# Fly-and-race toy car

**Who it's for**
- Children from about eight years, and parents who race with them indoors. Our floor-track sets need a car that can also leave the track.
- The product is a radio-controlled toy quadcopter with a race-car body. It races on the floor between track walls, and it takes off and flies.

**Volume and build**
- 50,000 a year, assembled on our own toy lines with hand tools.
- Spare rotors and batteries are sold separately, so owners must be able to change them.

**Size and mass**
- At most 140 x 100 x 35 mm.
- At most 45 g ready to fly, as it will land on people.

**Performance**
- Drives forward on a level floor without taking off.
- Still climbs when the battery is part used.
- Runs 0.16 h on a charge in mixed driving and flying, at a mean 9.5 W from 3.7 V.
- Takes off, holds its height and lands at the press of a button.
- Shows a light on the rear half of the body.

**Must fit**
- Our track: smooth floor, and smooth upright walls 35 mm high. The car runs along a wall without catching on it.
- Our 2.4 GHz transmitter, at up to 40 m.
- Our USB charging lead, for one 3.7 V lithium cell. Charging is done outside the toy, and the battery comes out without tools.

**Knocks and safety**
- Takes a knock against a track wall at 2 m/s, from any side, without damage.
- A flat wall must never reach a turning blade.
- A blocked rotor or a lost signal stops all rotors. There is also an off switch on the toy.
- Toy safety to EN 71-1 and EN IEC 62115.
- Dry indoor use, with dust and hair on the floor.

# The design

## What the brief amounts to

I aim for 39 g, which leaves 6 g under the limit. Each rotor then carries 39 / 4 = 9.75 g in hover. To climb and steer on a part-used cell I want at least 1.4 times the weight in thrust.

For the knock I assume that the toy stops from 2 m/s within 2 mm. That is 2² / (2 x 0.002) = 1,000 m/s², or 39 N on the whole craft and 11 N on an 11 g battery.

## Driving and flying with the same four motors

1. **The rotors drive the car on the floor.** Driven wheels would need at least a fifth motor, 2.6 g of the 6 g in hand, plus gears and axles. Upright rotors give no forward force while the feet are down. So all four thrust axes lean 20 degrees toward the nose, and the craft pitches nose-up by 20 degrees to hover.

2. **Why 20 degrees.** With an assumed floor friction of 0.3, the car starts at 0.3 x 39 / (sin 20° + 0.3 cos 20°) = 19 g of thrust. It lifts at 39 / cos 20° = 41.5 g. That leaves a wide band for driving. At 10 degrees it would start only at 25 g. At 30 degrees it would start at 15 g, but would have to hover 30 degrees nose-up.

3. **Rotors and motors.** The rotor centres stand 84 x 46 mm apart. The propellers are 31 mm across, with three blades, in nylon. Like hands sit on the diagonals, so their torques cancel. Each is pressed straight onto a bought 7 x 16 coreless motor of 17,000 rpm/V.
   - The torque constant is 60 / (2π x 17,000) = 0.56 mN m/A.
   - Hover needs an estimated 0.35 mN m and full speed 0.56. The motor is rated for 0.5, so full speed is for bursts. The 2 A limit allows 0.56 x 2 = 1.1, or about 1.0 after friction.
   - I estimate 29,500 rpm in hover and 37,500 flat out. Thrust is then 39 x (37,500 / 29,500)² = 63 g, or 1.6 times the weight. At 3.5 V I estimate 58 g, or 1.5 times.

4. **The cell.** A 430 mAh pouch cell of 40 x 18 x 8 mm gives 0.43 / (9.5 / 3.7) = 0.167 h. Spending the spare 6 g on a larger cell would run longer, but at 45 g the thrust at 3.5 V falls to 58 / 45 = 1.3 times the weight. I keep the small cell.

## One frame drawn along the leaning axis

5. **Chassis.** Ducts, motor cups, arms and spine are one black nylon (PA6) moulding. Separate ducts would add joints, screws and errors of angle. The mould opens along the thrust axis, so the leaning cups and ducts need no slides. One central sprue feeds a cross beam in the tub and is drilled off afterwards.

6. **Ducts.** Each has a 0.7 mm wall and a bell mouth that reaches 18.8 mm radius, 3.3 mm outside the blade tips. An upright wall meets the ring before it can reach a blade.

7. **Motor cups.** A drafted bore can't grip a straight can along its length. Three straight ribs leave 6.8 mm for the 7 mm can and crush as it goes in. The can stops on a ledge 2.6 mm above the foot, which leaves room for the leads to turn and leave through a notch. The cups' feet are also the skids.

## Running along a wall

8. **Four free rollers.** A plain bumper would rub. Acetal discs of 8 mm stand 2.7 mm outside the ducts and 1.5 mm outside the bumper tips. They touch the wall about 17 mm up in front and 26 mm up at the rear, so the 35 mm wall serves both.

9. **Roller bearings.** The hub turns on a 3.2 mm journal moulded on the bumper, and the web on the screw's 2 mm shoulder. The disc is level with the web, so the shoulder takes most of a side blow. The shoulder seats on the journal's end, so it can't clamp the roller.

10. **Bumpers.** Front and rear share one nylon mould and differ only in colour. A spigot on each chassis ear locates them, and the roller screws hold them. Their inner edge lies 0.1 mm from a lug on each duct, so a head-on knock soon passes into two ducts.

## Battery, electronics and body

11. **Belly cover.** This polypropylene moulding holds the battery low, with its floor 1.5 mm above the track. The cell has 1 mm of headroom, as one that swells by 10%, or 0.8 mm, would jam in 0.2 mm. It slides in from the tail and plugs itself in. A 2.1 mm barb on a springy tongue, 1.2 mm thick, keeps it there. Loose leads would need room and could reach a rotor.

12. **Flight board.** One 0.8 mm FR4 board carries the controller, radio, gyro, barometer and four motor stages. Foam shields the barometer from the propeller wash. The switch feeds the electronics only; without them, pull-downs turn the motors off.

13. **Canopy.** It is vacuum formed from printed PET film and 0.3 mm thick. A moulded ABS shell of 0.8 mm would weigh twice as much for its area (0.8 x 1.05 against 0.3 x 1.38). A polycarbonate strip in the roof spreads the light of two LEDs.

## Wires that stay out of the rotors

- Each motor has two 30 AWG leads. They run through a keeper under the arm, then through two clips on the tub's wall to a plug on the board.
- The motor plugs carry 2.5 A against the 2 A limit. The battery plug carries 9 A against 4 x 2 = 8 A.
- The antenna is a quarter wave, 300 / 2,400 / 4 = 0.031 m, led forward under the roof.
- No wire crosses a moving joint.

## Making it at 50,000 a year

- **Injection moulded:** chassis, belly cover, bumper, roller, two propellers and light strip. The deep chassis and belly cover have draft; the small pieces are shallow enough to go without it on most walls.
- **Formed from film:** canopy, with every wall opening downward, then trimmed on a router.
- **Cut from sheet:** label and barometer foam on steel-rule dies, and the foam collar by laser.
- **Etched and soldered:** flight board.
- **Bought:** motors, battery, plugs and sockets, switch, and ten screws.

## Putting it together

1. Press the motors into the chassis, then lay their leads while both sides are free.
2. Set the chassis on the belly cover's two pegs.
3. Set the board on its two dowels. Four screws pass through board and chassis into the belly cover. Press in the motor plugs.
4. Fit the bumpers, the rollers and their four screws.
5. Bond the strip and stick the label to the canopy. Lower it and drive its two screws.
6. Press on the propellers, with each motor's base supported.
7. Slide in the battery.

An owner levers off a propeller or draws down the battery's tab. Two canopy screws give access to the board.

## Check against the brief

| Target | Verdict |
|---|---|
| 140 x 100 x 35 mm | Met as drawn: 126.5 x 89.2 x 30, with roller play; the grilles must stay within the limit too |
| 45 g | Met: 39 g, or 39 + 2.4 = 41.4 g with the heaviest grilles allowed |
| Drives without taking off | To be tested: estimated 19 to 41 g of thrust |
| Climbs on a part-used cell | To be tested: estimated 1.5 times the weight at 3.5 V, and less with the grilles that the ducts still need |
| 0.16 h mixed use | To be tested: 0.167 h at 9.5 W, if the whole charge is usable; the grilles will raise the power in hover. The target takes 0.16 x 9.5 / 3.7 = 0.41 Ah, or 96% of the charge. If the cell gives less, it must be larger, and its extra mass comes off the grilles' 2.4 g |
| Take-off, height hold, landing | To be tested: sensors are fitted, firmware is still to come |
| Light on the rear half | To be tested: the board, with its two LEDs, reaches only under the strip's front 4 mm |
| Runs along the walls | To be tested: rollers are outermost at all four corners, but their lean makes them rub |
| 40 m radio | To be tested |
| Cell charged outside, removed without tools | Removal met: a finger draws down the tab. Charging open: it has to be confirmed that our charging lead ends in a BT2.0 socket; otherwise the connectors of battery and board must change to suit it |
| Owner can change rotors | To be tested: pressed on, levered off |
| Dust and hair | To be tested: motors and rollers have no seals |
| 2 m/s knock | To be tested |
| Flat wall can't reach a blade | Missed: if the craft tips over against a wall, the tips stand above the lips. Upright, the ring is 3.3 mm outside the tips |
| Rotor cut-out and off switch | Switch met; cut-outs to be tested with the firmware |
| EN 71-1, EN IEC 62115 | Missed while a child's finger can reach the blades; the rest to be tested |

Weak spots, all of them still open. The ducts must get grilles before release, which the model doesn't have.
- The blade tips stand about 0.8 mm above the duct lips, and the ducts are open above and below. A finger can get in from there. Each duct must get a grille above and below that keeps out a child's finger and, if the toy tips over, a flat wall; the upper one must come off for a rotor change. Their bars, gaps and fastening have to be worked out. To keep 1.4 times the weight at 3.5 V, the grilles may add at most 58 / 1.4 - 39 = 2.4 g, and less for the thrust they block, which has to be measured: a loss of 1 - 1.4 x 39 / 58 = 6% would leave nothing for their mass.
- Hover alone draws an estimated 2.8 A, which gives 0.43 / 2.8 = 0.15 h.
- The headroom allows for 0.8 mm of swelling, which the cell's maker has to confirm. A cell that swells by more than 1 mm will jam, so without that promise the bay must be deeper.
- A hard side blow loads the 1.2 mm roller screw under its shoulder. The bending stress there, with all 39 N on one roller, has to be worked out; if it is too high, the screw must be thicker.
- The rollers lean with the ducts, so they slip across the wall at sin 20° = 34% of the speed. Should the car catch on the wall in a track run, they need upright axles.
- A 2 m/s knock would bend a 0.8 mm tongue with a 1.3 mm barb down by an estimated 1.1 mm, so the battery could come loose. A new cell can rise by 1 mm and then bears on only the top 2.1 - 1 = 1.1 mm of the barb, with about twice the leverage. At 1.2 mm thick the tongue bends by about 2 x 1.1 x (0.8 / 1.2)³ = 0.7 mm. A knock test must show whether this is enough, as the cell can slide 0.6 mm before it strikes the barb; if not, the tongue must be thicker still. The tab needs an estimated 4 N, and the toy must be held in the hand, as there is only 1.1 mm under the tongue.
- Each cup slides on the front edge of its foot, which will wear. A long drive must show how fast, and whether the foot needs a flat there.

design.py (build123d, millimetres) builds the pieces and their assembly, and ends with product, the parts list, where each made piece names the folder of its shop programs. Its other words: bodies: what moves as one, the first standing still; joins: how the copies of a body hold; joints: a tree, each at 0 in the pose drawn; holds_by: the pair that keeps a setting, or hand, or load; flexible: thin and springy; stops: copies that meet at the end of a range; cables: drawn only; order: each copy with the way it comes from, and how far; show: about six seconds of the product at work; yearly: how many are made in a year; spec: the ratings, loads, sizes and flows of such a product; drives: what moves each axis; balances: it walks, flies, swims or balances. Part 1 of 2:

FILE: design.py
"""Toy race quadcopter: four ducted rotors that lean forward, a car-shaped canopy and four track rollers.

The nose points to -x and the craft's right is +y. Ducts, motors, bumpers, rollers and canopy screws all stand
parallel to the thrust axis, which leans toward the nose. Their heights are measured along it from the cups' feet.
"""
import functools
import math

from build123d import *


FRONT, REAR, LEFT, RIGHT = -1, 1, -1, 1
UP = (Align.CENTER, Align.CENTER, Align.MIN)
DOWN = (Align.CENTER, Align.CENTER, Align.MAX)
DRAFT = 1
SHUT_OFF = 3  # where the halves of a mould shut on each other along the pull

# Rotor layout
LEAN = 20
WHEELBASE, TRACK = 84, 46
FEET_MID_X = 6.5
BLADE_ANGLE = {(FRONT, RIGHT): -8, (FRONT, LEFT): 6, (REAR, RIGHT): 23, (REAR, LEFT): 58}

# Coreless motor 7 x 16
MOTOR_D, MOTOR_L = 7, 16
MOTOR_OHMS, MOTOR_LIMIT, CELL_VOLTS = 1, 2, 3.7  # the winding, and the amperes that the controller allows it
MOTOR_SEAT = 2.6  # the leads turn under the end cap and stay 0.5 above the sole
SHAFT_D, SHAFT_OUT = 0.8, 4.6
KNURL_D, KNURL_L, KNURL_RIDGES = 0.86, 2.4, 6
CAN_WALL, END_CAP_H = 0.35, 1.2
TUBE_D, TUBE_BORE, TUBE_FROM, TUBE_OUT = 2.2, 1.6, 4.6, 0.2
MAGNET_D, MAGNET_L, BUSH_L, BUSH_PLAY = 4.8, 9.6, 1.5, 0.03
COIL_D, COIL_BORE, COIL_FROM, COIL_TO = 6, 5.1, 3.2, 15
COMMUTATOR_D, BRUSH_W = 1.4, 0.3

# Motor cup
CUP_H, CUP_R, CUP_WAIST_R, FOOT_R, LEDGE_R = 17.4, 4.5, 4.2, 3.4, 2.6
COLLAR_STEP = 0.15
CUP_BORE, BORE_DRAFT = MOTOR_D, 1
CRUSH_BORE, CRUSH_RIB_D, CRUSH_RIB_ANGLES = MOTOR_D - 0.2, 0.8, (90, 210, 330)  # straight ribs grip the can, and the wall between them springs
NOTCH_W, NOTCH_H = 3.2, 5.6
LEAD_IN = 0.3

# Duct, spokes, arm and wire keeper. Heights
DUCT_FOOT, THROAT_TOP, THROAT_R, DUCT_WALL = 13.9, 18.2, 16.4, 0.7
LIP_R, BELL_R = 18.8, 2.8
LIP_UNDER = THROAT_TOP + math.sqrt((BELL_R - DUCT_WALL) ** 2 - (THROAT_R + BELL_R - LIP_R) ** 2)
LIP_TOP = THROAT_TOP + math.sqrt(BELL_R**2 - (THROAT_R + BELL_R - LIP_R) ** 2)
SPOKE_ANGLES, ARM_ANGLE = (30, 150), 270
SPOKE_W, SPOKE_TOP, ARM_W, ARM_WIDEST, ARM_TOP = 1.1, 16.9, 2.1, 15.8, 17.3
KEEPER_AT, KEEPER_L, KEEPER_OUT, KEEPER_WALL = 8.8, 4.8, 1.2, 0.8
HOOK_L, HOOK_FOOT = 2.4, 12
ARM_RIB_W, ARM_RIB_FOOT = 1.1, 13.4
ARM_MARK_AT, ARM_MARK_D, MARK_H = 12, 1.1, 0.1
STRUT_BLEND = [(1.2, 0), (0.6, 0.08), (0.1, 0.4), (-0.4, 1)]  # distance from the wall, and widening of each side
LIP_MARK_AT, LIP_MARK_D, LIP_MARK_FLOOR = 17.5, 1.4, 20.5
WAIST_HALF, SADDLE, BRIDGE_W, HAUNCH_L = 4, 16.3, 2.6, 6.2

# Bumpers and rollers. Heights and thicknesses
ROLLER_OUT, ROLLER_Y = 13.8, 40.5
ROLLER_D, ROLLER_H, ROLLER_TOP, ROLLER_PLAY = 8, 1.1, 22.4, 0.2
ROLLER_SEAT, ROLLER_HUB_D, ROLLER_WEB = 20.4, 5, 0.8
JOURNAL_D, JOURNAL_TOP = 3.2, ROLLER_TOP - ROLLER_WEB - 0.1
BUMPER_SEAT, BUMPER_T = 18.7, 1.4
BUMPER_INNER, BUMPER_BOW = 17.5, [(22.3, 0), (21.5, 21), (17.2, 39.5)]
BUMPER_TIP, BUMPER_GAP = [(15.2, 42.8), (11.8, 42)], 0.2
BUMPER_SLOT, BUMPER_SLOT_W = [(19.8, 3.2), (19.5, 15.3)], 2.2
BUMPER_MARKS, BUMPER_MARK_D = [(19.7, 0), (19.8, 18), (19.8, -18)], 2.2
BEAD_W, BEAD_H, BUMPER_BOSS_D = 0.7, 0.2, 4.2
EAR_D, EAR_H, EAR_WEB = 3.2, 3, 1.4
SPIGOT_D, SPIGOT_H, SPIGOT_PLAY = 2.3, 0.9, 0.1  # it locates the bumper on the ear
REST_OUT, REST_W, REST_H = 20.4, 1, 1.2  # a lug on each duct that the bumper's bow lies on

# Screws. Shanks and their holes
SMALL_SCREW_D, SMALL_PILOT, SMALL_CLEAR = 1.4, 1.1, 1.5
BOARD_SCREW_L, BOARD_HEAD_D, BOARD_HEAD_H = 8, 2.7, 1.16
ROLLER_SCREW_D, ROLLER_PILOT, ROLLER_CLEAR, ROLLER_SCREW_L = 1.2, 0.95, 1.25, 5.5
SHOULDER_D, SHOULDER_H, ROLLER_HEAD_D, ROLLER_HEAD_H = 2, ROLLER_TOP + ROLLER_PLAY - JOURNAL_TOP, 2.7, 0.8
CANOPY_SCREW_D, CANOPY_PILOT, CANOPY_SCREW_L = 1.7, 1.3, 5
WASHER_D, WASHER_H, CANOPY_HEAD_D, CANOPY_HEAD_H = 3.7, 0.35, 2.6, 1.2
CANOPY_SEAT = {FRONT: (-8, 23.1), REAR: (0, 18.8)}  # aft of the rotors, and height
CANOPY_BOSS_D, CANOPY_BOSS_CORE = 3.4, 1.9

# Chassis tub
TUB_FLOOR, TUB_WALL, TUB_FOOT, TUB_TOP, TUB_HALF = 0.9, 1.4, 11.3, 14.1, 11.3
TUB_PLAN = [(-40.4, 2.4), (-35, 3), (-27, 6.2), (-16, TUB_HALF), (19, TUB_HALF), (28, 5.8), (34, 3.6), (39, 2.6), (43.6, 2.4)]
NECK_TOP, NECK_RISE_X = {FRONT: 17.2, REAR: 15.9}, {FRONT: (-19, -13.8), REAR: (19.8, 25)}
FLOOR_WINDOW_X, FLOOR_WINDOW = (-4, 10), (8, 15)
CROSS_BEAM_W, CROSS_BEAM_H = 2.6, 2  # between the windows
GATE_PAD_D, GATE_PAD_Z, GATE_WELL_D, DRILL_POINT = 4.4, 13.4, 3.2, 118  # in the beam's middle, where the sprue is drilled off
NOSE_BEAM_W, FLOOR_RAMP = 2, [(27, 0), (41, 2), (60, 2)]  # x and extra thickness of the rear neck's floor
POST_GUSSET_W, POST_GUSSET_L = 1.4, 12
POST_D, POST_PITCH = 3.2, (19, 22)
CLIP_X = {FRONT: (-23.5, -18.5), REAR: (35, 24)}  # clips that hold the motor leads to the tub's walls
CLIP_L, CLIP_H, CLIP_WALL, CLIP_PAD, CLIP_SLOT = 2, 2.1, 0.7, 0.1, 1.25

# Belly cover and battery
BATTERY, BATTERY_CAP, BATTERY_X = (40, 18, 8), 1.6, 7
BELLY_WALL, BAY_PLAY, HEADROOM, GRIP_L = 0.8, 0.3, 1, 12.2  # the cell may swell by 0.8
TONGUE_W, TONGUE_T, BARB_H, BARB_LAND, BARB_RAMP, BARB_PLAY = 11, 1.2, 2.1, 0.8, 25, 0.6  # the barb rises behind the longest battery
TAB_L, TAB_RIB, TAB_R = 8, 0.8, 2
BELLY_BOSS_H, PEG_AT, PEG_D, PEG_TAB = 4.6, (-17, 5.5), 1.2, 2.6
DOWEL_AT, DOWEL_FOOT_D = (-2, 12.6), 2  # the board's two dowels

# Flight board; places are from its centre
BOARD_X, BOARD_Z, BOARD_T = 3, 14.4, 0.8
BOARD_L, BOARD_W, BOARD_CORNER, BOARD_TAB_L, BOARD_TAB_Y = 33, 26, 3.5, 12, {LEFT: 15.5, RIGHT: 20}
BOARD_NOSE, BOARD_NOSE_W = -25, 10
BOARD_HOLE_D, DOWEL_HOLE_D = 1.6, PEG_D + 0.1
MOTOR_SOCKET_AT, MOTOR_PITCH = (13.4, 5.9), 1.2
MOTOR_SOCKET, MOTOR_PLUG = (4.2, 4.5, 1.45), (3.2, 3.9, 1.25)  # Molex Pico-EZmate 78171 and 78172
POWER_PITCH, POWER_PIN_HOLE, POWER_PLUG_Z = 3, 1.1, 5  # the plug's height is from the cell's underside
POWER_SOCKET, POWER_PLUG = (5, 7, 4.4), (4, 5.4, 2.8)
SWITCH, SWITCH_KNOB, SWITCH_TRAVEL = (8.5, 3.7, 3.5), (1.5, 1.5, 5), 2  # SS12D00G5
SWITCH_Y, SWITCH_PITCH, SWITCH_HOLE = 17.5, 2.5, 0.8
BAROMETER_AT, ANTENNA_AT, ANTENNA_HOLE = (-7.6, 0), (4.8, -9.6), 0.5
MOTOR_LEAD_D = 0.6  # 30 AWG
FOAM_W, FOAM_T, FOAM_R, FOAM_WINDOW = 5, 2, 0.5, 3

# Propeller
HUB_SEAT, HUB_D, HUB_SIDE, HUB_H, HUB_WALL, HUB_BOSS_D = 19.2, 6.6, 3.7, 5, 0.7, 2.2
DIMPLE_D, DIMPLE_H, PIT_D, PIT_H = 1.8, 0.25, 0.7, 0.2
HUB_BORE, HUB_BORE_L = SHAFT_D - 0.02, MOTOR_SEAT + MOTOR_L + SHAFT_OUT - HUB_SEAT  # pressed on the shaft until it bottoms
BLADES, BLADE_MID, BLADE_CAMBER = 3, 1.9, 0.05
# radius, trailing edge, leading edge, blade angle, greatest thickness
BLADE_ROWS = [(2, -1.6, 2, 32, 0.8), (4, -1.7, 2.1, 31, 0.8), (6, -1.8, 2.7, 28, 0.75), (7.8, -2, 3.4, 25, 0.7), (9.5, -2.1, 3.7, 22, 0.65),
              (11.2, -2.1, 3.3, 20, 0.65), (13, -2.1, 2.6, 18, 0.6), (14.9, -2.1, 2, 16, 0.6)]  # no thinner than nylon fills
BLADE_TIP = [(15.25, -2, 1.8, 16, 0.6), (15.4, -1.7, 1.5, 16, 0.6)]
# the aerofoil: place on the chord from the trailing (-1) to the leading edge (1), and share of the greatest thickness
AEROFOIL = [(-1, 0.38), (-0.6, 0.85), (-0.1, 1), (0.35, 1), (0.7, 0.9), (0.92, 0.56)]

# Canopy, vacuum formed from film. Heights under the overall 30
CANOPY_WALL = 0.3
CANOPY_FOOT, FLANK_DRAFT, CREASE = 10.4, 3, 0.3
# x, crown height, half width and drop of the shoulder, half width and height of the waistline
CANOPY_ROWS = [
    (-55, 19, 2.1, 0.3, 3.7, 15.8),
    (-51, 20.5, 2.2, 0.3, 3.6, 16.6),
    (-47, 21.9, 2.4, 0.3, 3.8, 17.8),
    (-42, 23.5, 2.8, 0.3, 3.7, 19.4),
    (-37, 25, 3.8, 0.4, 4.7, 19.4),
    (-29, 27.2, 7, 1.2, 8.6, 18.4),
    (-22, 28.6, 7.9, 1.7, 11.9, 16.9),
    (-15.5, 29.5, 8.1, 1.9, 13.7, 17.4),
    (-6, 30, 7.9, 2, 12.8, 18.9),
    (2, 29.9, 7.8, 2, 11.8, 18.9),
    (15, 27.2, 6.7, 1.5, 9.8, 17.9),
    (24, 24.6, 5.5, 1.1, 8.1, 16.9),
    (33, 21.8, 4.1, 0.6, 5.8, 16.4),
    (38, 20.4, 3, 0.4, 4.3, 16.8),
    (43, 19.6, 2.6, 0.3, 3.7, 17),
]
NOSE_DEPTH, TAIL_DEPTH = 3, 4
COCKPIT_X, COCKPIT_STEP = (-20, -8, 2.2), 0.6  # where it starts to rise, stands fully proud, and ends
COCKPIT_EDGE, COCKPIT_EDGE_Z, COCKPIT_RAKE = [(0, 0), (-4.2, 8), (-22, 15)], 32, 38
# Tiers: the outline of the right half at its foot (x, y, bulge of the side that follows), height of the foot,
# wall angle, a point of the roof, the roof's fall aft and outward, edge radius
SKIRT = ([(-32, 0, 0), (-32, 6, 0), (-27.3, 10.8, -1), (-11.6, 22.9, 1.3), (14.7, 23.1, -0.7), (24.8, 16, -1.2), (34, 5.6, 0), (34, 0, 0)], CANOPY_FOOT, 6, (0, 0, 15.6), 0, 0, 1.5)
LOWER_POD = ([(-14.8, 0, 0), (-14.6, 16.6, 0), (-11, 21.4, 0.8), (10.8, 21.6, 0), (12.6, 17, 0), (12.6, 0, 0)], 13.9, 18, (0, 20, 17.6), 0, 8, 1.2)
UPPER_POD = ([(-16.8, 0, 0), (-16.6, 14, 0), (-14.2, 17.8, 0), (-4.6, 17.4, 0), (-1.6, 19.8, 0.3), (12.8, 18.8, 0), (29, 8.2, 0), (29, 0, 0)], 13.4, 16, (-5, 13, 20.8), 4, 10, 1.2)
WING = ([(-55.6, 0, 0), (-57.2, 12, -1.1), (-46.5, 4.4, 0), (-46.5, 0, 0)], CANOPY_FOOT, 3, (0, 0, 15.6), 0, 0, 0.5)
RIM_Z, ARCH_R = 12.6, 4
ARCHES = [(-45.5, -33.5, 18.6), (33, 53, 17.2)]  # trimmed out of the rim over the two bridges: from, to and height
SEAT_D, SEAT_FLARE, SEAT_HOLE_D = 3.9, 24, 2.2
LABEL_X, LABEL_W, LABEL_R, LABEL_T = (-37, -7.2), 4.9, 1.4, 0.15
STRIP_X, STRIP_W, STRIP_PROUD, STRIP_PLAY = (15.3, 32.5), 2.2, 0.7, 0.1
STRIP_FLANGE, STRIP_FOOT = 0.9, 1.6

SIN, COS, TAN = (f(math.radians(LEAN)) for f in (math.sin, math.cos, math.tan))
THRUST = Vector(-SIN, 0, COS)
CORNERS = [(FRONT, RIGHT), (FRONT, LEFT), (REAR, RIGHT), (REAR, LEFT)]
POSTS = [(BOARD_X + end * POST_PITCH[0] / 2, side * POST_PITCH[1] / 2) for end, side in CORNERS]
PEGS = [(PEG_AT[0], side * PEG_AT[1]) for side in (RIGHT, LEFT)]
DOWELS = [(DOWEL_AT[0], side * DOWEL_AT[1]) for side in (RIGHT, LEFT)]
BAY_FLOOR = TUB_FOOT - HEADROOM - BATTERY[2]
BAY_FRONT, BATTERY_END = BATTERY_X - BATTERY[0] / 2 - BATTERY_CAP, BATTERY_X + BATTERY[0] / 2
GATE_WELL_H = GATE_WELL_D / 2 / math.tan(math.radians(DRILL_POINT / 2))
POCKET_PLAY = 0.1
SOCKET_MOUTH = BAY_FRONT - BELLY_WALL - 2 * POCKET_PLAY


def axle(end, aft=0, y=0, height=0):
    """The plane square to the thrust axis at a point given from between the front or the rear feet."""
    foot = Vector(FEET_MID_X + end * WHEELBASE / 2, y, FOOT_R * SIN)
    return Plane(foot + Vector(COS, 0, SIN) * aft + THRUST * height, x_dir=(COS, 0, SIN), z_dir=THRUST)


def rotor_plane(end, side, height=0):
    return axle(end, 0, side * TRACK / 2, height)


def roller_plane(end, side, height):
    return axle(end, end * ROLLER_OUT, side * ROLLER_Y, height)


def seat_plane(end):
    aft, height = CANOPY_SEAT[end]
    return axle(end, aft, 0, height)


def side_point(end, aft, height):
    origin = axle(end, aft, 0, height).origin
    return origin.X, origin.Z


def both_sides(half):
    """A closed outline from its right half."""
    return [*half, *((x, -y) for x, y in reversed(half) if y)]


def slab(outline, width=200):
    """A side view (x, z) drawn out across the craft."""
    with BuildPart() as part:
        with BuildSketch(Plane.XZ):
            with BuildLine():
                Polyline(*outline, close=True)
            make_face()
        extrude(amount=width / 2, both=True)
    return part.part


def over(line, top=90):
    """All that lies above a line of the side view."""
    return slab([*line, (line[-1][0], top), (line[0][0], top)])


def turned(profile):
    """A solid of revolution about z from points (r, z)."""
    with BuildPart() as part:
        with BuildSketch(Plane.XZ):
            with BuildLine():
                Polyline(*profile, close=True)
            make_face()
        revolve(axis=Axis.Z)
    return part.part


def pilot_hole(diameter, screw_d, depth):
    """The cored hole for a tapping screw, downward from z = 0: a lead-in, then a drafted bore."""
    r, mouth, slope = diameter / 2, screw_d / 2 + 0.05, depth / 2 * math.tan(math.radians(BORE_DRAFT))
    return turned([(0, 0), (mouth, 0), (r + slope, r - mouth), (r - slope, -depth), (0, -depth)])


def at_corner(shape, end, side):
    """A shape drawn for the rear right rotor, mirrored and set at one of the four."""
    if end == FRONT:
        shape = shape.mirror(Plane.YZ)
    if side == LEFT:
        shape = shape.mirror(Plane.XZ)
    return rotor_plane(end, side).location * shape


# ---------------------------------------------------------------- chassis

EAR_AT = (ROLLER_OUT, ROLLER_Y - TRACK / 2)
KEEPER_WINDOW = (ARM_W + KEEPER_OUT - 2 * KEEPER_WALL, KEEPER_L - 2 * KEEPER_WALL)
KEEPER_MID = (-KEEPER_OUT / 2, -KEEPER_AT)


def duct_room(foot):
    """The air inside a duct, out to the middle of its wall."""
    mid = DUCT_WALL / 2
    with BuildPart() as room:
        with BuildSketch(Plane.XZ):
            with BuildLine():
                Polyline((LIP_R - 0.1, LIP_UNDER + mid), (LIP_R - 0.1, LIP_TOP + 1), (0, LIP_TOP + 1), (0, foot), (THROAT_R + mid, foot), (THROAT_R + mid, THROAT_TOP))
                RadiusArc((THROAT_R + mid, THROAT_TOP), (LIP_R - 0.1, LIP_UNDER + mid), BELL_R - mid)
            make_face()
        revolve(axis=Axis.Z)
    return room.part


def strut(width, top, angle):
    """A spoke or an arm that blends into the cup and the duct: rounded on top, drafted below."""
    def section(half):
        with BuildSketch() as face:
            narrow = half - 0.05
            Polygon((-narrow, DUCT_FOOT), (narrow, DUCT_FOOT), (half, ARM_WIDEST), (narrow, top), (-narrow, top), (-half, ARM_WIDEST), align=None)
            fillet(face.vertices().group_by(Axis.Y)[-1], 0.4)
        return face.sketch

    clear = STRUT_BLEND[0][0]
    with BuildPart() as bar:
        with BuildSketch(Plane.YZ.offset(CUP_WAIST_R + clear)):
            add(section(width / 2))
        extrude(amount=THROAT_R - CUP_WAIST_R - 2 * clear)
        for wall, way in ((CUP_WAIST_R, 1), (THROAT_R, -1)):
            for distance, more in STRUT_BLEND:
                with BuildSketch(Plane.YZ.offset(wall + way * distance)):
                    add(section(width / 2 + more))
            loft()
    return bar.part.rotate(Axis.Z, angle)


def cup_bore():
    """The motor's seat as (r, z), from the lead-in down to the ledge."""
    mouth = CUP_BORE / 2 + (CUP_H - LEAD_IN - MOTOR_SEAT) * math.tan(math.radians(BORE_DRAFT))
    return [(mouth + LEAD_IN / 2, CUP_H), (mouth, CUP_H - LEAD_IN), (CUP_BORE / 2, MOTOR_SEAT)]


def crush_rib():
    """It stands in the drafted bore and grips the can up to the cup's mouth."""
    r, top = CRUSH_RIB_D / 2, CUP_H - LEAD_IN
    with BuildPart() as rib:
        with Locations((CRUSH_BORE / 2 + r, 0)):
            add(turned([(0, MOTOR_SEAT), (r, MOTOR_SEAT), (r, top - 1), (r / 4, top), (0, top)]))
        Cylinder(CRUSH_BORE / 2 + r, CUP_H, align=UP, mode=Mode.INTERSECT)
    return rib.part


def keeper_window():
    """The opening in the wire keeper, down to its hook."""
    with BuildPart() as window:
        with BuildSketch(Plane.XY.offset(ARM_TOP)):
            with Locations(KEEPER_MID):
                RectangleRounded(*KEEPER_WINDOW, 0.3)
        extrude(amount=HOOK_FOOT + KEEPER_WALL - ARM_TOP, taper=DRAFT)
    return window.part


@functools.cache
def pod():
    """The rear right duct with its cup, spokes, arm, wire keeper and ear, upright on its own axis."""
    outer_r = THROAT_R + DUCT_WALL
    with BuildPart() as webs:
        # the ear under the bumper's tip, and the web that carries it up to the lip
        ear_angle, ear_r = math.degrees(math.atan2(EAR_AT[1], EAR_AT[0])), math.hypot(*EAR_AT)
        with BuildSketch(Plane.XY.offset(LIP_UNDER + 0.2).rotated((0, 0, ear_angle))):
            with Locations(((THROAT_R + ear_r) / 2, 0)):
                Rectangle(ear_r - THROAT_R, EAR_WEB)
        extrude(amount=BUMPER_SEAT - EAR_H - LIP_UNDER - 0.2, taper=DRAFT)
        with Locations(Rot(0, 0, ear_angle) * Pos(LIP_R + 0.1, 0, BUMPER_SEAT)):
            Box(ear_r, EAR_D, EAR_H, align=(Align.MIN, Align.CENTER, Align.MIN), mode=Mode.SUBTRACT)
        with BuildSketch(Plane.XY.offset(BUMPER_SEAT)):
            with Locations(EAR_AT):
                Circle(EAR_D / 2)
        extrude(amount=-EAR_H, taper=DRAFT)
        with Locations((*EAR_AT, BUMPER_SEAT)):
            r = SPIGOT_D / 2
            add(turned([(0, 0), (r, 0), (r, SPIGOT_H - LEAD_IN), (r - LEAD_IN / 2, SPIGOT_H), (0, SPIGOT_H)]))
        with Locations((*EAR_AT, BUMPER_SEAT + SPIGOT_H)):
            add(pilot_hole(ROLLER_PILOT, ROLLER_SCREW_D, EAR_H + SPIGOT_H), mode=Mode.SUBTRACT)
        # the rest under the bumper's bow
        with BuildSketch(Plane.XZ):
            Polygon((THROAT_R, BUMPER_SEAT - 2 * REST_H), (REST_OUT - 0.05, BUMPER_SEAT - REST_H / 2), (REST_OUT, BUMPER_SEAT), (LIP_R + 0.1, BUMPER_SEAT),
                    (LIP_R + 0.05, LIP_UNDER + 0.2), (THROAT_R, LIP_UNDER + 0.2), align=None)
        extrude(amount=REST_W / 2, both=True)
        add(duct_room(0), mode=Mode.SUBTRACT)

    with BuildPart() as part:
        # bell-mouthed duct
        with BuildSketch(Plane.XZ) as wall:
            with BuildLine():
                Polyline((THROAT_R, THROAT_TOP), (THROAT_R - 0.1, ARM_WIDEST), (THROAT_R - 0.05, DUCT_FOOT), (outer_r - 0.1, DUCT_FOOT), (outer_r, THROAT_TOP))
                RadiusArc((outer_r, THROAT_TOP), (LIP_R, LIP_UNDER), BELL_R - DUCT_WALL)
                Line((LIP_R, LIP_UNDER), (LIP_R, LIP_TOP))
                RadiusArc((THROAT_R, THROAT_TOP), (LIP_R, LIP_TOP), BELL_R)
            make_face()
            fillet(wall.vertices().sort_by(Axis.Y)[-1], 0.4)
        revolve(axis=Axis.Z)
        add(webs.part)

        # cup: a press seat for the 7 mm motor can, with a collar, a ledge, three crush ribs and three notches
        collar = DUCT_FOOT - 0.3
        add(turned([(LEDGE_R + 0.05, 0), (FOOT_R, 0), (CUP_WAIST_R - 0.2, MOTOR_SEAT / 2), (CUP_WAIST_R, MOTOR_SEAT + 0.2), (CUP_R - COLLAR_STEP, collar - COLLAR_STEP), (CUP_R - 0.03, collar),
                    (CUP_R, ARM_WIDEST), (CUP_R - 0.05, CUP_H), *cup_bore(), (LEDGE_R, MOTOR_SEAT)]))
        add([crush_rib().rotate(Axis.Z, angle) for angle in CRUSH_RIB_ANGLES])
        for angle in (*SPOKE_ANGLES, ARM_ANGLE):
            with BuildSketch(Plane.YZ.rotated((0, 0, angle))):
                Trapezoid(NOTCH_W, NOTCH_H, 86, align=(Align.CENTER, Align.MIN))
            extrude(amount=CUP_R + 1, mode=Mode.SUBTRACT)
        add([strut(SPOKE_W, SPOKE_TOP, angle) for angle in SPOKE_ANGLES])
        add(strut(ARM_W, ARM_TOP, ARM_ANGLE))

        # a round mark on the arm, and a small flat in the bell mouth over each strut
        with Locations((0, -ARM_MARK_AT, ARM_TOP)):
            Cylinder(ARM_MARK_D / 2, MARK_H, align=DOWN, mode=Mode.SUBTRACT)
        with Locations((0, 0, LIP_MARK_FLOOR)), PolarLocations(LIP_MARK_AT, 3, SPOKE_ANGLES[0]):
            Cylinder(LIP_MARK_D / 2, 1, align=UP, mode=Mode.SUBTRACT)

        # wire keeper: a frame on the arm, with a hook under its window
        with BuildSketch(Plane.XY.offset(ARM_TOP)):
            with Locations(KEEPER_MID):
                RectangleRounded(ARM_W + KEEPER_OUT + 0.1, KEEPER_L, 0.6)
        extrude(amount=DUCT_FOOT - ARM_TOP, taper=DRAFT)
        cheek, toe = KEEPER_MID[0] - KEEPER_WINDOW[0] / 2, KEEPER_MID[0] + KEEPER_WINDOW[0] / 2 - 0.15
        with BuildSketch(Plane.XZ.offset(KEEPER_AT)):
            Polygon((cheek - KEEPER_WALL, DUCT_FOOT), (cheek - KEEPER_WALL + 0.1, HOOK_FOOT), (toe, HOOK_FOOT), (toe, HOOK_FOOT + KEEPER_WALL), (cheek + 0.1, HOOK_FOOT + KEEPER_WALL),
                    (cheek + 0.1, DUCT_FOOT), align=None)
        extrude(amount=HOOK_L / 2, both=True)
        # a rib makes up for the window, and leaves a gap that the leads just pass
        with BuildSketch(Plane.XY.offset(ARM_WIDEST)):
            with Locations((toe + 0.15 + ARM_RIB_W / 2, -KEEPER_AT)):
                RectangleRounded(ARM_RIB_W, 2 * (KEEPER_AT - CUP_WAIST_R), 0.3)
        extrude(amount=ARM_RIB_FOOT - ARM_WIDEST, taper=DRAFT)
        add(keeper_window(), mode=Mode.SUBTRACT)
    return part.part


def bridge():
    """The cross member between two ducts: a gusset under each lip, a haunch under each arm and a saddle for the canopy."""
    top, foot, throat = LIP_UNDER + 0.2, (TUB_FOOT - FOOT_R * SIN) / COS, TRACK / 2 - THROAT_R
    with BuildPart() as part:
        with BuildSketch(Plane.XY.offset(top)):
            Rectangle(BRIDGE_W + 0.2, 2 * throat)
        extrude(amount=foot - 1 - top, taper=DRAFT)
        with BuildSketch(Plane.YZ):
            Polygon((-WAIST_HALF, SADDLE), (WAIST_HALF, SADDLE), (WAIST_HALF + 0.1, top), (-WAIST_HALF - 0.1, top), align=None)
        extrude(amount=BRIDGE_W, both=True, mode=Mode.SUBTRACT)
        with Locations((0, TRACK / 2), (0, -TRACK / 2)):
            add(duct_room(DUCT_FOOT), mode=Mode.SUBTRACT)
        for height, half, width in ((DUCT_FOOT, throat + HAUNCH_L, ARM_W - 0.1), (foot - 0.5, throat - 0.5, ARM_W - 0.2)):
            with BuildSketch(Plane.XY.offset(height)):
                Rectangle(width, 2 * half)
        loft()
    return part.part


def neck_meets_saddle(end):
    """Where the neck's level top runs into the plane of the saddle, in the side view."""
    x, level = side_point(end, 0, SADDLE)
    return x + (NECK_TOP[end] - level) / TAN, NECK_TOP[end]


TUB_RIM = [side_point(FRONT, -60, SADDLE), neck_meets_saddle(FRONT), *zip(NECK_RISE_X[FRONT], (NECK_TOP[FRONT], TUB_TOP)),
           *zip(NECK_RISE_X[REAR], (TUB_TOP, NECK_TOP[REAR])), neck_meets_saddle(REAR), side_point(REAR, 60, SADDLE)]


def leaning(outline, low, high, angle=DRAFT):
    """A plan, given at the tub's rim, drawn along the thrust axis; it narrows downward by the angle."""
    with BuildPart() as part:
        for z in (low, high):
            with BuildSketch(Plane.XY.offset(z)):
                with Locations(((TUB_TOP - z) * TAN, 0)):
                    add(outline)
                offset(amount=(z - TUB_TOP) * math.tan(math.radians(angle)), kind=Kind.INTERSECTION)
        loft(ruled=True)
    return part.part


def flat(points, inset=0):
    with BuildSketch() as plan:
        Polygon(*reversed(points), align=None)
        if inset:
            offset(amount=-inset, kind=Kind.INTERSECTION)
    return plan.sketch


@functools.cache
def tub_room():
    """The inside of the tub, from bridge to rear boss."""
    low, high = TUB_FOOT - 1, TUB_TOP + 5
    with BuildPart() as room:
        add(leaning(flat(both_sides(TUB_PLAN), TUB_WALL), low, high))
        add(over([(x, TUB_FOOT + TUB_FLOOR + more) for x, more in [(-60, 0), *FLOOR_RAMP]]), mode=Mode.INTERSECT)
        # the walls thicken toward the posts
        for (end, side), (x, _) in zip(CORNERS, POSTS):
            inner = TUB_HALF - TUB_WALL - POST_GUSSET_W
            with BuildSketch() as gusset:
                corners = [(-3, TUB_HALF), (0, inner), (POST_GUSSET_L, inner), (POST_GUSSET_L, TUB_HALF)]
                Polygon(*[(x + end * along, side * y) for along, y in corners][:: end * side], align=None)
            add(leaning(gusset.sketch, low, high, -DRAFT), mode=Mode.SUBTRACT)
        # the cross beam, which spreads the melt from the gate to both walls
        with BuildSketch() as beam:
            with Locations((BOARD_X, 0)):
                Rectangle(CROSS_BEAM_W, 2 * TUB_HALF)
        add(leaning(beam.sketch, low, TUB_FOOT + CROSS_BEAM_H, -DRAFT), mode=Mode.SUBTRACT)
        add(slab([side_point(FRONT, BRIDGE_W / 2 + 0.8, 0), side_point(REAR, -CANOPY_BOSS_D / 2 - 0.8, 0), side_point(REAR, -CANOPY_BOSS_D / 2 - 0.2, 30), side_point(FRONT, BRIDGE_W / 2 + 0.2, 30)]), mode=Mode.INTERSECT)
    return room.part


def floor_windows():
    """Two lighten the floor between the posts and let air to the board; the battery's socket hangs through the third."""
    length, width = FLOOR_WINDOW
    windows = [(x - length / 2, x + length / 2, width / 2) for x in FLOOR_WINDOW_X]
    lean = (TUB_TOP - TUB_FOOT) * TAN
    windows.append((SOCKET_MOUTH - POWER_SOCKET[0] - lean - LEAD_IN, SOCKET_MOUTH - lean + TUB_FLOOR * TAN + LEAD_IN, POWER_SOCKET[1] / 2 + LEAD_IN))
    return [leaning(flat(both_sides([(start, half), (stop, half)])), TUB_FOOT - 1, TUB_TOP, -DRAFT) for start, stop, half in windows]


def tub_wall(x):
    """The right wall's outside at the rim's level, as a plane: its x runs aft along the wall and its y points outboard."""
    (x0, y0), (x1, y1) = next(pair for pair in zip(TUB_PLAN, TUB_PLAN[1:]) if pair[1][0] > x)
    return Plane((x, y0 + (y1 - y0) * (x - x0) / (x1 - x0), 0), x_dir=(x1 - x0, y1 - y0, 0), z_dir=(0, 0, 1))


def at_clips(inner, outer, low, high, length=CLIP_L, angle=DRAFT):
    """A block at each wire clip, between two distances from the tub's wall and two levels."""
    blocks = []
    for x in (*CLIP_X[FRONT], *CLIP_X[REAR]):
        with BuildSketch() as plan:
            with Locations(tub_wall(x)), Locations((0, (inner + outer) / 2)):
                Rectangle(length, outer - inner)
        blocks.append(leaning(plan.sketch, low, high, angle))
    return [*blocks, *(block.mirror(Plane.XZ) for block in blocks)]


def clip_blocks(low):
    return at_clips(-TUB_WALL / 2, CLIP_PAD + CLIP_SLOT + CLIP_WALL + 0.05, low, TUB_TOP + 5, angle=SHUT_OFF)


def wire_clips():
    """Each is open at the top, and holds a pair of leads side by side."""
    with BuildPart() as clips:
        add(clip_blocks(TUB_FOOT - 1))
        add(at_clips(CLIP_PAD, CLIP_PAD + CLIP_SLOT, TUB_FOOT + CLIP_WALL, TUB_TOP + 6, 2 * CLIP_L, DRAFT / 2), mode=Mode.SUBTRACT)
        add(at_clips(CLIP_PAD + CLIP_SLOT / 2, 3 * CLIP_SLOT, TUB_FOOT + CLIP_H, TUB_TOP + 6, 2 * CLIP_L), mode=Mode.SUBTRACT)
    return clips.part


def gate_plane():
    return Plane((BOARD_X + (TUB_TOP - GATE_PAD_Z) * TAN, 0, GATE_PAD_Z), x_dir=(COS, 0, SIN), z_dir=THRUST)


def gate_pad():
    r, depth = GATE_PAD_D / 2, 2 * CROSS_BEAM_H
    with BuildPart() as pad:
        add(gate_plane().location * turned([(0, -depth), (r + 0.1, -depth), (r, 0), (0, 0)]))
        split(bisect_by=Plane.XY.offset(TUB_FOOT))
    return pad.part


def pilot_end(end):
    """The height at which a canopy screw's pilot hole ends."""
    return CANOPY_SEAT[end][1] - CANOPY_SCREW_L - 0.6


def nose_boss_core():
    """The hollow under the front boss's pilot hole."""
    r, top = CANOPY_BOSS_CORE / 2, pilot_end(FRONT)
    return axle(FRONT, CANOPY_SEAT[FRONT][0]).location * turned([(0, DUCT_FOOT - 1), (r + 0.1, DUCT_FOOT - 1), (r, top), (0, top)])


def round_upright(x, y, diameter, low, high, angle=DRAFT, through=0):
    """A slot along the thrust axis that just holds an upright cylinder standing between two levels."""
    with BuildSketch() as slot:
        with Locations((x + ((low + high) / 2 - TUB_TOP) * TAN, y)):
            SlotCenterToCenter((high - low) * TAN, diameter)
    return leaning(slot.sketch, low - through, high, angle)


def tub_holes():
    """Ways for the board's four screws and the belly cover's two pegs."""
    return [*(round_upright(x, y, SMALL_CLEAR + 0.1, TUB_FOOT, BOARD_Z, through=1) for x, y in POSTS),
            *(round_upright(x, y, PEG_D + 0.3, TUB_FOOT, TUB_FOOT + TUB_FLOOR, through=1) for x, y in PEGS)]


@functools.cache
def make_chassis():
    with BuildPart() as part:
        # tub: a flat-bottomed channel from bridge to bridge, wide under the board and deep at the necks
        add(leaning(flat(both_sides(TUB_PLAN)), TUB_FOOT - 1, TUB_TOP + 5))
        add(wire_clips())
        add(over(TUB_RIM), mode=Mode.SUBTRACT)
        add([axle(end).location * bridge() for end in (FRONT, REAR)])

        # nose beam and the two bosses for the canopy
        nose = CANOPY_SEAT[FRONT][0]
        with BuildSketch(axle(FRONT, nose / 2, 0, SADDLE)):
            Rectangle(-nose, NOSE_BEAM_W)
        extrude(amount=-SADDLE / 2, taper=DRAFT)
        for end, (aft, height) in CANOPY_SEAT.items():
            top, foot, r = height - CANOPY_WALL, SADDLE / 2, CANOPY_BOSS_D / 2
            add(axle(end, aft).location * turned([(0, foot), (r, foot), (r + 0.1, SADDLE), (r, top), (0, top)]))
        split(bisect_by=Plane.XY.offset(TUB_FOOT))
        add(tub_room(), mode=Mode.SUBTRACT)
        add(floor_windows(), mode=Mode.SUBTRACT)
        add(gate_pad())
        add(gate_plane().location * turned([(0, -GATE_WELL_H), (GATE_WELL_D / 2, 0), (GATE_WELL_D / 2, 1), (0, 1)]), mode=Mode.SUBTRACT)
        for end in CANOPY_SEAT:
            with Locations(seat_plane(end).offset(-CANOPY_WALL)):
                add(pilot_hole(CANOPY_PILOT, CANOPY_SCREW_D, CANOPY_SEAT[end][1] - CANOPY_WALL - pilot_end(end)), mode=Mode.SUBTRACT)
        add(nose_boss_core(), mode=Mode.SUBTRACT)

        # four posts carry the board; its screws pass through them into the belly cover
        add([round_upright(x, y, POST_D + 0.1, TUB_FOOT, BOARD_Z, DRAFT / 2) for x, y in POSTS])
        add(tub_holes(), mode=Mode.SUBTRACT)
        add([at_corner(pod(), end, side) for end, side in CORNERS])
    return part.part


# ---------------------------------------------------------------- bumpers and rollers


def bumper_plan(inset=0):
    with BuildSketch() as plan:
        bow = [(x - inset, y) for x, y in BUMPER_BOW]
        with BuildLine():
            edge = Spline(*((x, -y) for x, y in bow[:0:-1]), *bow)
            for side, start in ((RIGHT, edge @ 1), (LEFT, edge @ 0)):
                crest, heel = ((x, side * y) for x, y in BUMPER_TIP)
                ThreePointArc(start, crest, heel)
                Polyline(heel, (heel[0] - 2.4, side * (ROLLER_Y - 5)), (BUMPER_INNER, side * TRACK / 2), (BUMPER_INNER, 0))
        make_face()
    return plan.sketch


def make_bumper():
    with BuildPart() as part:
        with BuildSketch():
            add(bumper_plan())
            with Locations((0, TRACK / 2), (0, -TRACK / 2)):
                Circle(LIP_R + BUMPER_GAP, mode=Mode.SUBTRACT)
            (x0, y0), (x1, y1) = BUMPER_SLOT
            for side in (RIGHT, LEFT):
                SlotCenterPoint(((x0 + x1) / 2, side * (y0 + y1) / 2), (x1, side * y1), BUMPER_SLOT_W, mode=Mode.SUBTRACT)
        extrude(amount=BUMPER_T)
        # bead along the outer edge
        with BuildSketch(Plane.XY.offset(BUMPER_T)):
            add(bumper_plan())
            with Locations((-BEAD_W, 0)):
                add(bumper_plan(), mode=Mode.SUBTRACT)
            Rectangle(4 * LIP_R, 2 * BUMPER_BOW[-1][1] - 2, mode=Mode.INTERSECT)
        extrude(amount=BEAD_H)
        # at each tip: a step and a journal for the roller, a socket for the ear's spigot, and the screw's hole
        step, top, r = ROLLER_SEAT - BUMPER_SEAT, JOURNAL_TOP - BUMPER_SEAT, JOURNAL_D / 2
        socket, depth, hole = (SPIGOT_D + SPIGOT_PLAY) / 2, SPIGOT_H + SPIGOT_PLAY, ROLLER_CLEAR / 2
        with Locations((ROLLER_OUT, ROLLER_Y), (ROLLER_OUT, -ROLLER_Y)):
            add(turned([(0, BUMPER_T), (BUMPER_BOSS_D / 2, BUMPER_T), (BUMPER_BOSS_D / 2, step), (r, step), (r, top - LEAD_IN), (r - LEAD_IN, top), (0, top)]))
            add(turned([(0, 0), (socket + LEAD_IN / 2, 0), (socket, LEAD_IN), (socket, depth), (hole, depth), (hole, top), (0, top)]), mode=Mode.SUBTRACT)
        # round marks in the top face
        with Locations(*((x, y, BUMPER_T) for x, y in BUMPER_MARKS)):
            Cylinder(BUMPER_MARK_D / 2, MARK_H, align=DOWN, mode=Mode.SUBTRACT)
    return part.part


def make_roller():
    height, bore = ROLLER_TOP - ROLLER_SEAT, (JOURNAL_D + ROLLER_PLAY) / 2
    with BuildPart() as part:
        with Locations((0, 0, height)):
            Cylinder(ROLLER_D / 2, ROLLER_H, align=DOWN)
        fillet(part.edges().filter_by(GeomType.CIRCLE), 0.3)
        Cylinder(ROLLER_HUB_D / 2, height - ROLLER_H, align=UP)
        add(turned([(0, 0), (bore + LEAD_IN / 3, 0), (bore, LEAD_IN), (bore, height - ROLLER_WEB), (0, height - ROLLER_WEB)]), mode=Mode.SUBTRACT)
        Hole((SHOULDER_D + ROLLER_PLAY) / 2)
    return part.part


# ---------------------------------------------------------------- propellers


def blade_point(row, hand, place, share=0):
    """A point (y, z) of the blade's section at one radius: on the cambered mean line, or a share of the thickness off it."""
    _, trail, lead, angle, thickness = row
    angle, mid, half = math.radians(angle), (trail + lead) / 2, (lead - trail) / 2
    mean = BLADE_MID + place * half * math.tan(angle) + 2 * half * BLADE_CAMBER * (0.5 - place**2)
    return hand * (mid + place * half), mean + share * thickness / 2 / math.cos(angle)


def blade(hand):
    """A cambered aerofoil with a round nose and a thin trailing edge, which thins toward its rounded tip."""
    with BuildPart() as part:
        for rows in (BLADE_ROWS, [BLADE_ROWS[-1], *BLADE_TIP]):
            for row in rows:
                top, under = ([blade_point(row, hand, place, way * share) for place, share in AEROFOIL] for way in (1, -1))
                with BuildSketch(Plane.YZ.offset(row[0])):
                    with BuildLine():
                        Spline(*top, blade_point(row, hand, 1), *under[::-1])
                        Line(under[0], top[0])
                    make_face()
            loft()
    return part.part


def hub_room():
    """The hollow under the hub's dome."""
    inner, boss = HUB_D / 2 - HUB_WALL, HUB_BOSS_D / 2
    return turned([(boss - 0.03, 0), (inner, 0), (inner - 0.06, HUB_SIDE - 0.2), (boss + 0.7, HUB_H - HUB_WALL - 0.3), (boss + 0.04, HUB_H - HUB_WALL - 0.3)])


def propeller(hand):
    """hand 1 turns anticlockwise from above, -1 clockwise."""
    with BuildPart() as part:
        with BuildSketch(Plane.XZ):
            with BuildLine():
                bore, r, pit = HUB_BORE / 2, HUB_D / 2, HUB_H - DIMPLE_H - PIT_H
                Polyline((DIMPLE_D / 2, HUB_H), (PIT_D / 2, HUB_H - DIMPLE_H), (PIT_D / 2, pit), (0, pit), (0, HUB_BORE_L), (bore, HUB_BORE_L), (bore, LEAD_IN),
                         (bore + LEAD_IN / 2, 0), (r, 0), (r, HUB_SIDE))
                Spline((r, HUB_SIDE), (DIMPLE_D / 2, HUB_H), tangents=((-0.25, 1), (-1, 0.1)))
            make_face()
        revolve(axis=Axis.Z)
        with PolarLocations(0, BLADES):
            add(blade(hand))
        add(hub_room(), mode=Mode.SUBTRACT)
    return part.part


def make_propeller_a():
    return propeller(-1)


def make_propeller_b():
    return propeller(1)


# ---------------------------------------------------------------- canopy


def canopy_row(x):
    """The row at any x, on curves that pass through CANOPY_ROWS and don't overshoot them."""
    rows = CANOPY_ROWS
    rates = [[(v - u) / (b[0] - a[0]) for u, v in zip(a, b)] for a, b in zip(rows, rows[1:])]
    slopes = [rates[0], *([2 * p * q / (p + q) if p * q > 0 else 0 for p, q in zip(a, b)] for a, b in zip(rates, rates[1:])), rates[-1]]
    k = min(max(sum(row[0] <= x for row in rows) - 1, 0), len(rows) - 2)
    step = rows[k + 1][0] - rows[k][0]
    t = (x - rows[k][0]) / step
    return [(1 + 2 * t) * (1 - t) ** 2 * a + t * (1 - t) ** 2 * step * p + t * t * (3 - 2 * t) * b + t * t * (t - 1) * step * q
            for a, b, p, q in zip(rows[k], rows[k + 1], slopes[k], slopes[k + 1])]

def half_section(x, inset):
    """Crown, shoulder, waistline and foot of the fuselage as (y, z), moved in square to its skin."""
    def corners(x):
        _, crown, shoulder, drop, waist, level = canopy_row(x)
        return [Vector(0, crown), Vector(shoulder, crown - drop), Vector(waist, level), Vector(waist + (level - CANOPY_FOOT) * math.tan(math.radians(FLANK_DRAFT)), CANOPY_FOOT)]

    here, ahead = corners(x), corners(x + 0.1)
    facets = []
    for a, b, c, d in zip(here, here[1:], ahead, ahead[1:]):
        normal = Vector(a.Y - b.Y, b.X - a.X).normalized()
        facets.append((normal, normal.dot(a) - inset * math.hypot(1, normal.dot(c + d - a - b) / 0.2)))
    lines = [(Vector(1, 0), 0), *facets, (Vector(0, 1), CANOPY_FOOT - (inset > 0))]
    return [((p * m.Y - q * n.Y) / (n.X * m.Y - n.Y * m.X), (q * n.X - p * m.X) / (n.X * m.Y - n.Y * m.X)) for (n, p), (m, q) in zip(lines, lines[1:])]


def fuselage_section(x, half):
    """The closed section through those corners: a crowned roof, flat flanks and blended creases."""
    def towards(a, b, share):
        return a + (b - a) * share

    with BuildLine() as outline:
        rim = []
        for side in (RIGHT, LEFT):
            crown, shoulder, waist, foot = (Vector(x, side * y, z) for y, z in half)
            roof_end, flank_top = towards(shoulder, crown, CREASE / 2), towards(shoulder, waist, CREASE / 2)
            flank_end, wall_top = towards(waist, shoulder, CREASE / 2), towards(waist, foot, CREASE / 2)
            Bezier(roof_end, shoulder, flank_top)
            Line(flank_top, flank_end)
            Bezier(flank_end, waist, wall_top)
            Line(wall_top, foot)
            rim.append((roof_end, foot))
        Bezier(rim[0][0], crown, rim[1][0])
        Line(rim[0][1], rim[1][1])
    return Face(Wire(outline.edges()))


def round_end(x, half, depth):
    """Sections that close the fuselage over a depth beyond x."""
    level = half[2][1] - 1.5
    for angle in (18, 36, 52, 66, 76):
        across, along = math.cos(math.radians(angle)), math.sin(math.radians(angle)) / math.sin(math.radians(76))
        yield fuselage_section(x + depth * along, [(y * across, z if z < level else level + (z - level) * across**0.5) for y, z in half])


def cockpit_rise(x):
    """How far the cockpit stands proud of the engine cover."""
    t = min(max((x - COCKPIT_X[0]) / (COCKPIT_X[1] - COCKPIT_X[0]), 0), 1)
    return COCKPIT_STEP * t * t * (3 - 2 * t)


def fuselage(start, stop, inset):
    """The fuselage between two stations; inset(x) moves its skin in."""
    first, last = CANOPY_ROWS[0][0], CANOPY_ROWS[-1][0]
    count = round((stop - start) / 2.5)
    stations = [start + (stop - start) * k / count for k in range(count + 1)]
    sections = [fuselage_section(x, half_section(x, inset(x))) for x in stations]
    if start == first:
        sections = [*round_end(first, half_section(first, inset(first)), inset(first) - NOSE_DEPTH)][::-1] + sections
    if stop == last:
        sections += round_end(last, half_section(last, inset(last)), TAIL_DEPTH - inset(last))
    return Solid.make_loft([face.outer_wire() for face in sections])


def tier(shape, inset):
    """A step of the side pods, the skirt or the nose wing, across both sides."""
    outline, foot, angle, roof_point, fall_aft, fall_out, edge_r = shape
    roof = Plane(roof_point, z_dir=(math.tan(math.radians(fall_aft)), math.tan(math.radians(fall_out)), 1)).offset(-inset)
    outline = [(x, y or -3, bulge) for x, y, bulge in outline]
    with BuildPart() as part:
        with BuildSketch(Plane.XY.offset(foot - inset)):
            with BuildLine():
                for (x0, y0, bulge), (x1, y1, _) in zip(outline, outline[1:] + outline[:1]):
                    if bulge:
                        SagittaArc((x0, y0), (x1, y1), bulge)
                    else:
                        Line((x0, y0), (x1, y1))
            make_face()
            if inset:
                offset(amount=inset * (math.sin(math.radians(angle)) - 1) / math.cos(math.radians(angle)), kind=Kind.INTERSECTION)
        extrude(amount=roof_point[2] - foot + 4 * bool(fall_out) + 0.2, dir=(0, 0, 1))
        split(bisect_by=roof, keep=Keep.BOTTOM)
        draft([face for face in part.faces() if abs(face.normal_at().Z) < 0.1 and face.center().Y > 0], Plane.XY.offset(foot - inset), angle)
        if edge_r > inset:
            top = part.faces().sort_by(lambda face: face.normal_at().Z)[-1]
            upright = [edge for edge in part.edges() if edge not in top.edges() and edge.center().Z > foot + 0.2 and edge.center().Y > 0]
            fillet(upright, edge_r + 0.35 - inset)
            top = part.faces().sort_by(lambda face: face.normal_at().Z)[-1]
            fillet([edge for edge in top.edges() if edge.center().Y > 0], edge_r - inset)
        split(bisect_by=Plane.XZ, keep=Keep.BOTTOM)
        mirror(about=Plane.XZ)
    return part.part


def crown(x):
    """A point (x, z) of the canopy's centre line."""
    (_, top), (_, shoulder) = half_section(x, -cockpit_rise(x) * (x < COCKPIT_X[2]))[:2]
    return x, top - (top - shoulder) * (1 - CREASE / 2) / 2


def label_arc(lift):
    """Three points of the label's bed in the side view, lifted square to it."""
    ends = [crown(x) for x in (LABEL_X[0], sum(LABEL_X) / 2, LABEL_X[1])]
    arc = Edge.make_three_point_arc(*((x, z + 0.1) for x, z in ends))
    return [arc @ t + (arc @ t - arc.arc_center).normalized() * lift for t in (0, 0.5, 1)]


def label_slab(low, high):
    """The label's outline between two heights over its bed."""
    with BuildPart() as part:
        under, top = label_arc(low), label_arc(high)
        with BuildSketch(Plane.XZ):
            with BuildLine():
                ThreePointArc(*under)
                ThreePointArc(*top)
                Line(under[0], top[0])
                Line(under[2], top[2])
            make_face()
        extrude(amount=LABEL_W / 2, both=True)
        fillet([edge for edge in part.edges() if abs(edge.length - high + low) < 0.001], LABEL_R)
    return part.part


def strip_plane(lift):
    """A plane along the engine cover's ridge, under the light strip."""
    (x0, z0), (x1, z1) = (crown(x) for x in STRIP_X)
    return Plane(((x0 + x1) / 2, 0, (z0 + z1) / 2 + lift), x_dir=(x1 - x0, 0, z1 - z0), z_dir=(z0 - z1, 0, x1 - x0))


def strip_slab(grow, low, high):
    """The light strip's outline, grown all round, between two heights over the ridge; its walls are upright."""
    with BuildPart() as part:
        with BuildSketch(Plane.XY.offset(RIM_Z)):
            with Locations((sum(STRIP_X) / 2, 0)):
                SlotOverall(STRIP_X[1] - STRIP_X[0] + 2 * grow, STRIP_W + 2 * grow)
        extrude(amount=STRIP_X[1])
        split(bisect_by=strip_plane(low), keep=Keep.TOP)
        split(bisect_by=strip_plane(high), keep=Keep.BOTTOM)
    return part.part


def screw_dish(end, wall=0):
    """The dished seat of a canopy screw."""
    r, depth, flare = SEAT_D / 2 + wall * 0.7, 3, math.tan(math.radians(SEAT_FLARE))
    return seat_plane(end).location * turned([(0, -wall), (r, -wall), (r + (depth + wall) * flare, depth), (0, depth)])


@functools.cache
def canopy_form(inset):
    """The canopy as a solid: its outside, or, moved in by the film, the forming tool."""
    first, last = CANOPY_ROWS[0][0], CANOPY_ROWS[-1][0]
    beyond, half, rake = COCKPIT_X[2] + 10, COCKPIT_EDGE[-1][1], math.radians(COCKPIT_RAKE)
    with BuildPart() as part:
        # nose and cockpit, which ends in a raked, arrow-shaped step; then the engine cover
        add(fuselage(first, COCKPIT_X[2] + 2, lambda x: inset - cockpit_rise(x)))
        with BuildSketch(Plane.XY.offset(COCKPIT_EDGE_Z - inset / math.sin(rake))):
            Polygon(*((x, -y) for x, y in COCKPIT_EDGE), (beyond, -half), (beyond, half), *COCKPIT_EDGE[:0:-1], align=None)
        extrude(amount=COCKPIT_EDGE_Z / math.cos(rake), dir=(math.sin(rake), 0, -math.cos(rake)), mode=Mode.SUBTRACT)
        add(fuselage(COCKPIT_X[1], last, lambda x: inset))
        for shape in (SKIRT, LOWER_POD, UPPER_POD, WING):
            add(tier(shape, inset))
        add(label_slab(-1 - inset, -inset))
        add([screw_dish(end, inset) for end in CANOPY_SEAT], mode=Mode.SUBTRACT)
    return part.part


def make_canopy():
    with BuildPart() as part:
        add(canopy_form(0))
        split(bisect_by=Plane.XY.offset(RIM_Z))
        add(canopy_form(CANOPY_WALL), mode=Mode.SUBTRACT)
        # trimmed after forming: an arch over each bridge, the light strip's slot and the two screw holes
        with BuildSketch(Plane.XZ):
            for start, stop, height in ARCHES:
                with Locations((start, height)):
                    RectangleRounded(stop - start, height, ARCH_R, align=(Align.MIN, Align.MAX))
        extrude(amount=TRACK / 2, both=True, mode=Mode.SUBTRACT)
        add(strip_slab(STRIP_PLAY, -STRIP_FOOT, 1), mode=Mode.SUBTRACT)
        with Locations(*(seat_plane(end).offset(-CANOPY_WALL / 2).origin for end in CANOPY_SEAT)):
            Cylinder(SEAT_HOLE_D / 2, SEAT_HOLE_D, mode=Mode.SUBTRACT)
    return part.part


def make_label():
    with BuildPart() as part:
        add(label_slab(0, LABEL_T))
    return part.part


def make_light_strip():
    """A lens on a flange that follows the underside of the roof."""
    with BuildPart() as lens:
        add(strip_slab(0, -STRIP_FOOT, STRIP_PROUD))
        fillet(lens.faces().sort_by(lambda face: face.normal_at().Z)[-1].edges(), STRIP_PROUD)
    with BuildPart() as part:
        add(strip_slab(STRIP_FLANGE, -STRIP_FOOT, STRIP_PROUD))
        add(canopy_form(CANOPY_WALL), mode=Mode.INTERSECT)
        add(lens.part)
    return part.part


# ---------------------------------------------------------------- belly cover and battery

TONGUE_FOOT, BAY_HALF = BAY_FLOOR - TONGUE_T, (BATTERY[1] + BAY_PLAY) / 2
WALL_END, BARB_X = BATTERY_END - GRIP_L, BATTERY_END + BARB_PLAY
POWER_Z = BAY_FLOOR + POWER_PLUG_Z


def bay(wall):
    """The battery bay and, ahead of it, the pocket that holds the socket, grown by a wall; both are open above."""
    depth = TUB_FOOT - BAY_FLOOR + wall
    with BuildPart() as part:
        with BuildSketch(Plane.XY.offset(BAY_FLOOR - wall)) as plan:
            with Locations((BAY_FRONT - wall, 0)):
                Rectangle(WALL_END + 2 - BAY_FRONT + wall, 2 * (BAY_HALF + wall), align=(Align.MIN, Align.CENTER))
            fillet(plan.vertices().group_by(Axis.X)[0], 0.8 + wall)
        extrude(amount=depth, taper=-DRAFT)
        fillet(part.edges().group_by(Axis.Z)[0].filter_by(lambda edge: edge.center().X < WALL_END), 0.5 + wall)
        foot = POWER_Z - POWER_SOCKET[2] / 2 - LEAD_IN - wall
        with BuildSketch(Plane.XY.offset(foot)):
            with Locations((SOCKET_MOUTH - POWER_SOCKET[0] / 2, 0)):
                RectangleRounded(POWER_SOCKET[0] + 2 * (POCKET_PLAY + wall), POWER_SOCKET[1] + 2 * (POCKET_PLAY + wall), 0.2 + wall)
        extrude(amount=TUB_FOOT - foot, taper=-DRAFT / 2)
    return part.part


def plug_notch():
    """The plug's way through the bay's front wall; the socket's rim bears on what is left."""
    half, foot = POWER_PLUG[1] / 2 + LEAD_IN, POWER_Z - POWER_PLUG[2] / 2 - LEAD_IN
    with BuildPart() as part:
        with BuildSketch(Plane.YZ.offset(SOCKET_MOUTH)):
            Polygon((-half, foot), (half, foot), (half + 0.1, TUB_FOOT), (-half - 0.1, TUB_FOOT), align=None)
        extrude(amount=2 * BELLY_WALL)
    return part.part


def bay_mouth():
    """All that lies aft of the side walls and above the floor: here two fingers take the battery by its sides."""
    lean = (TUB_TOP - BAY_FLOOR) * math.tan(math.radians(SHUT_OFF))
    return slab([(WALL_END, BAY_FLOOR), (BARB_X + 2 * TAB_L, BAY_FLOOR), (BARB_X + 2 * TAB_L, TUB_TOP), (WALL_END - lean, TUB_TOP)])
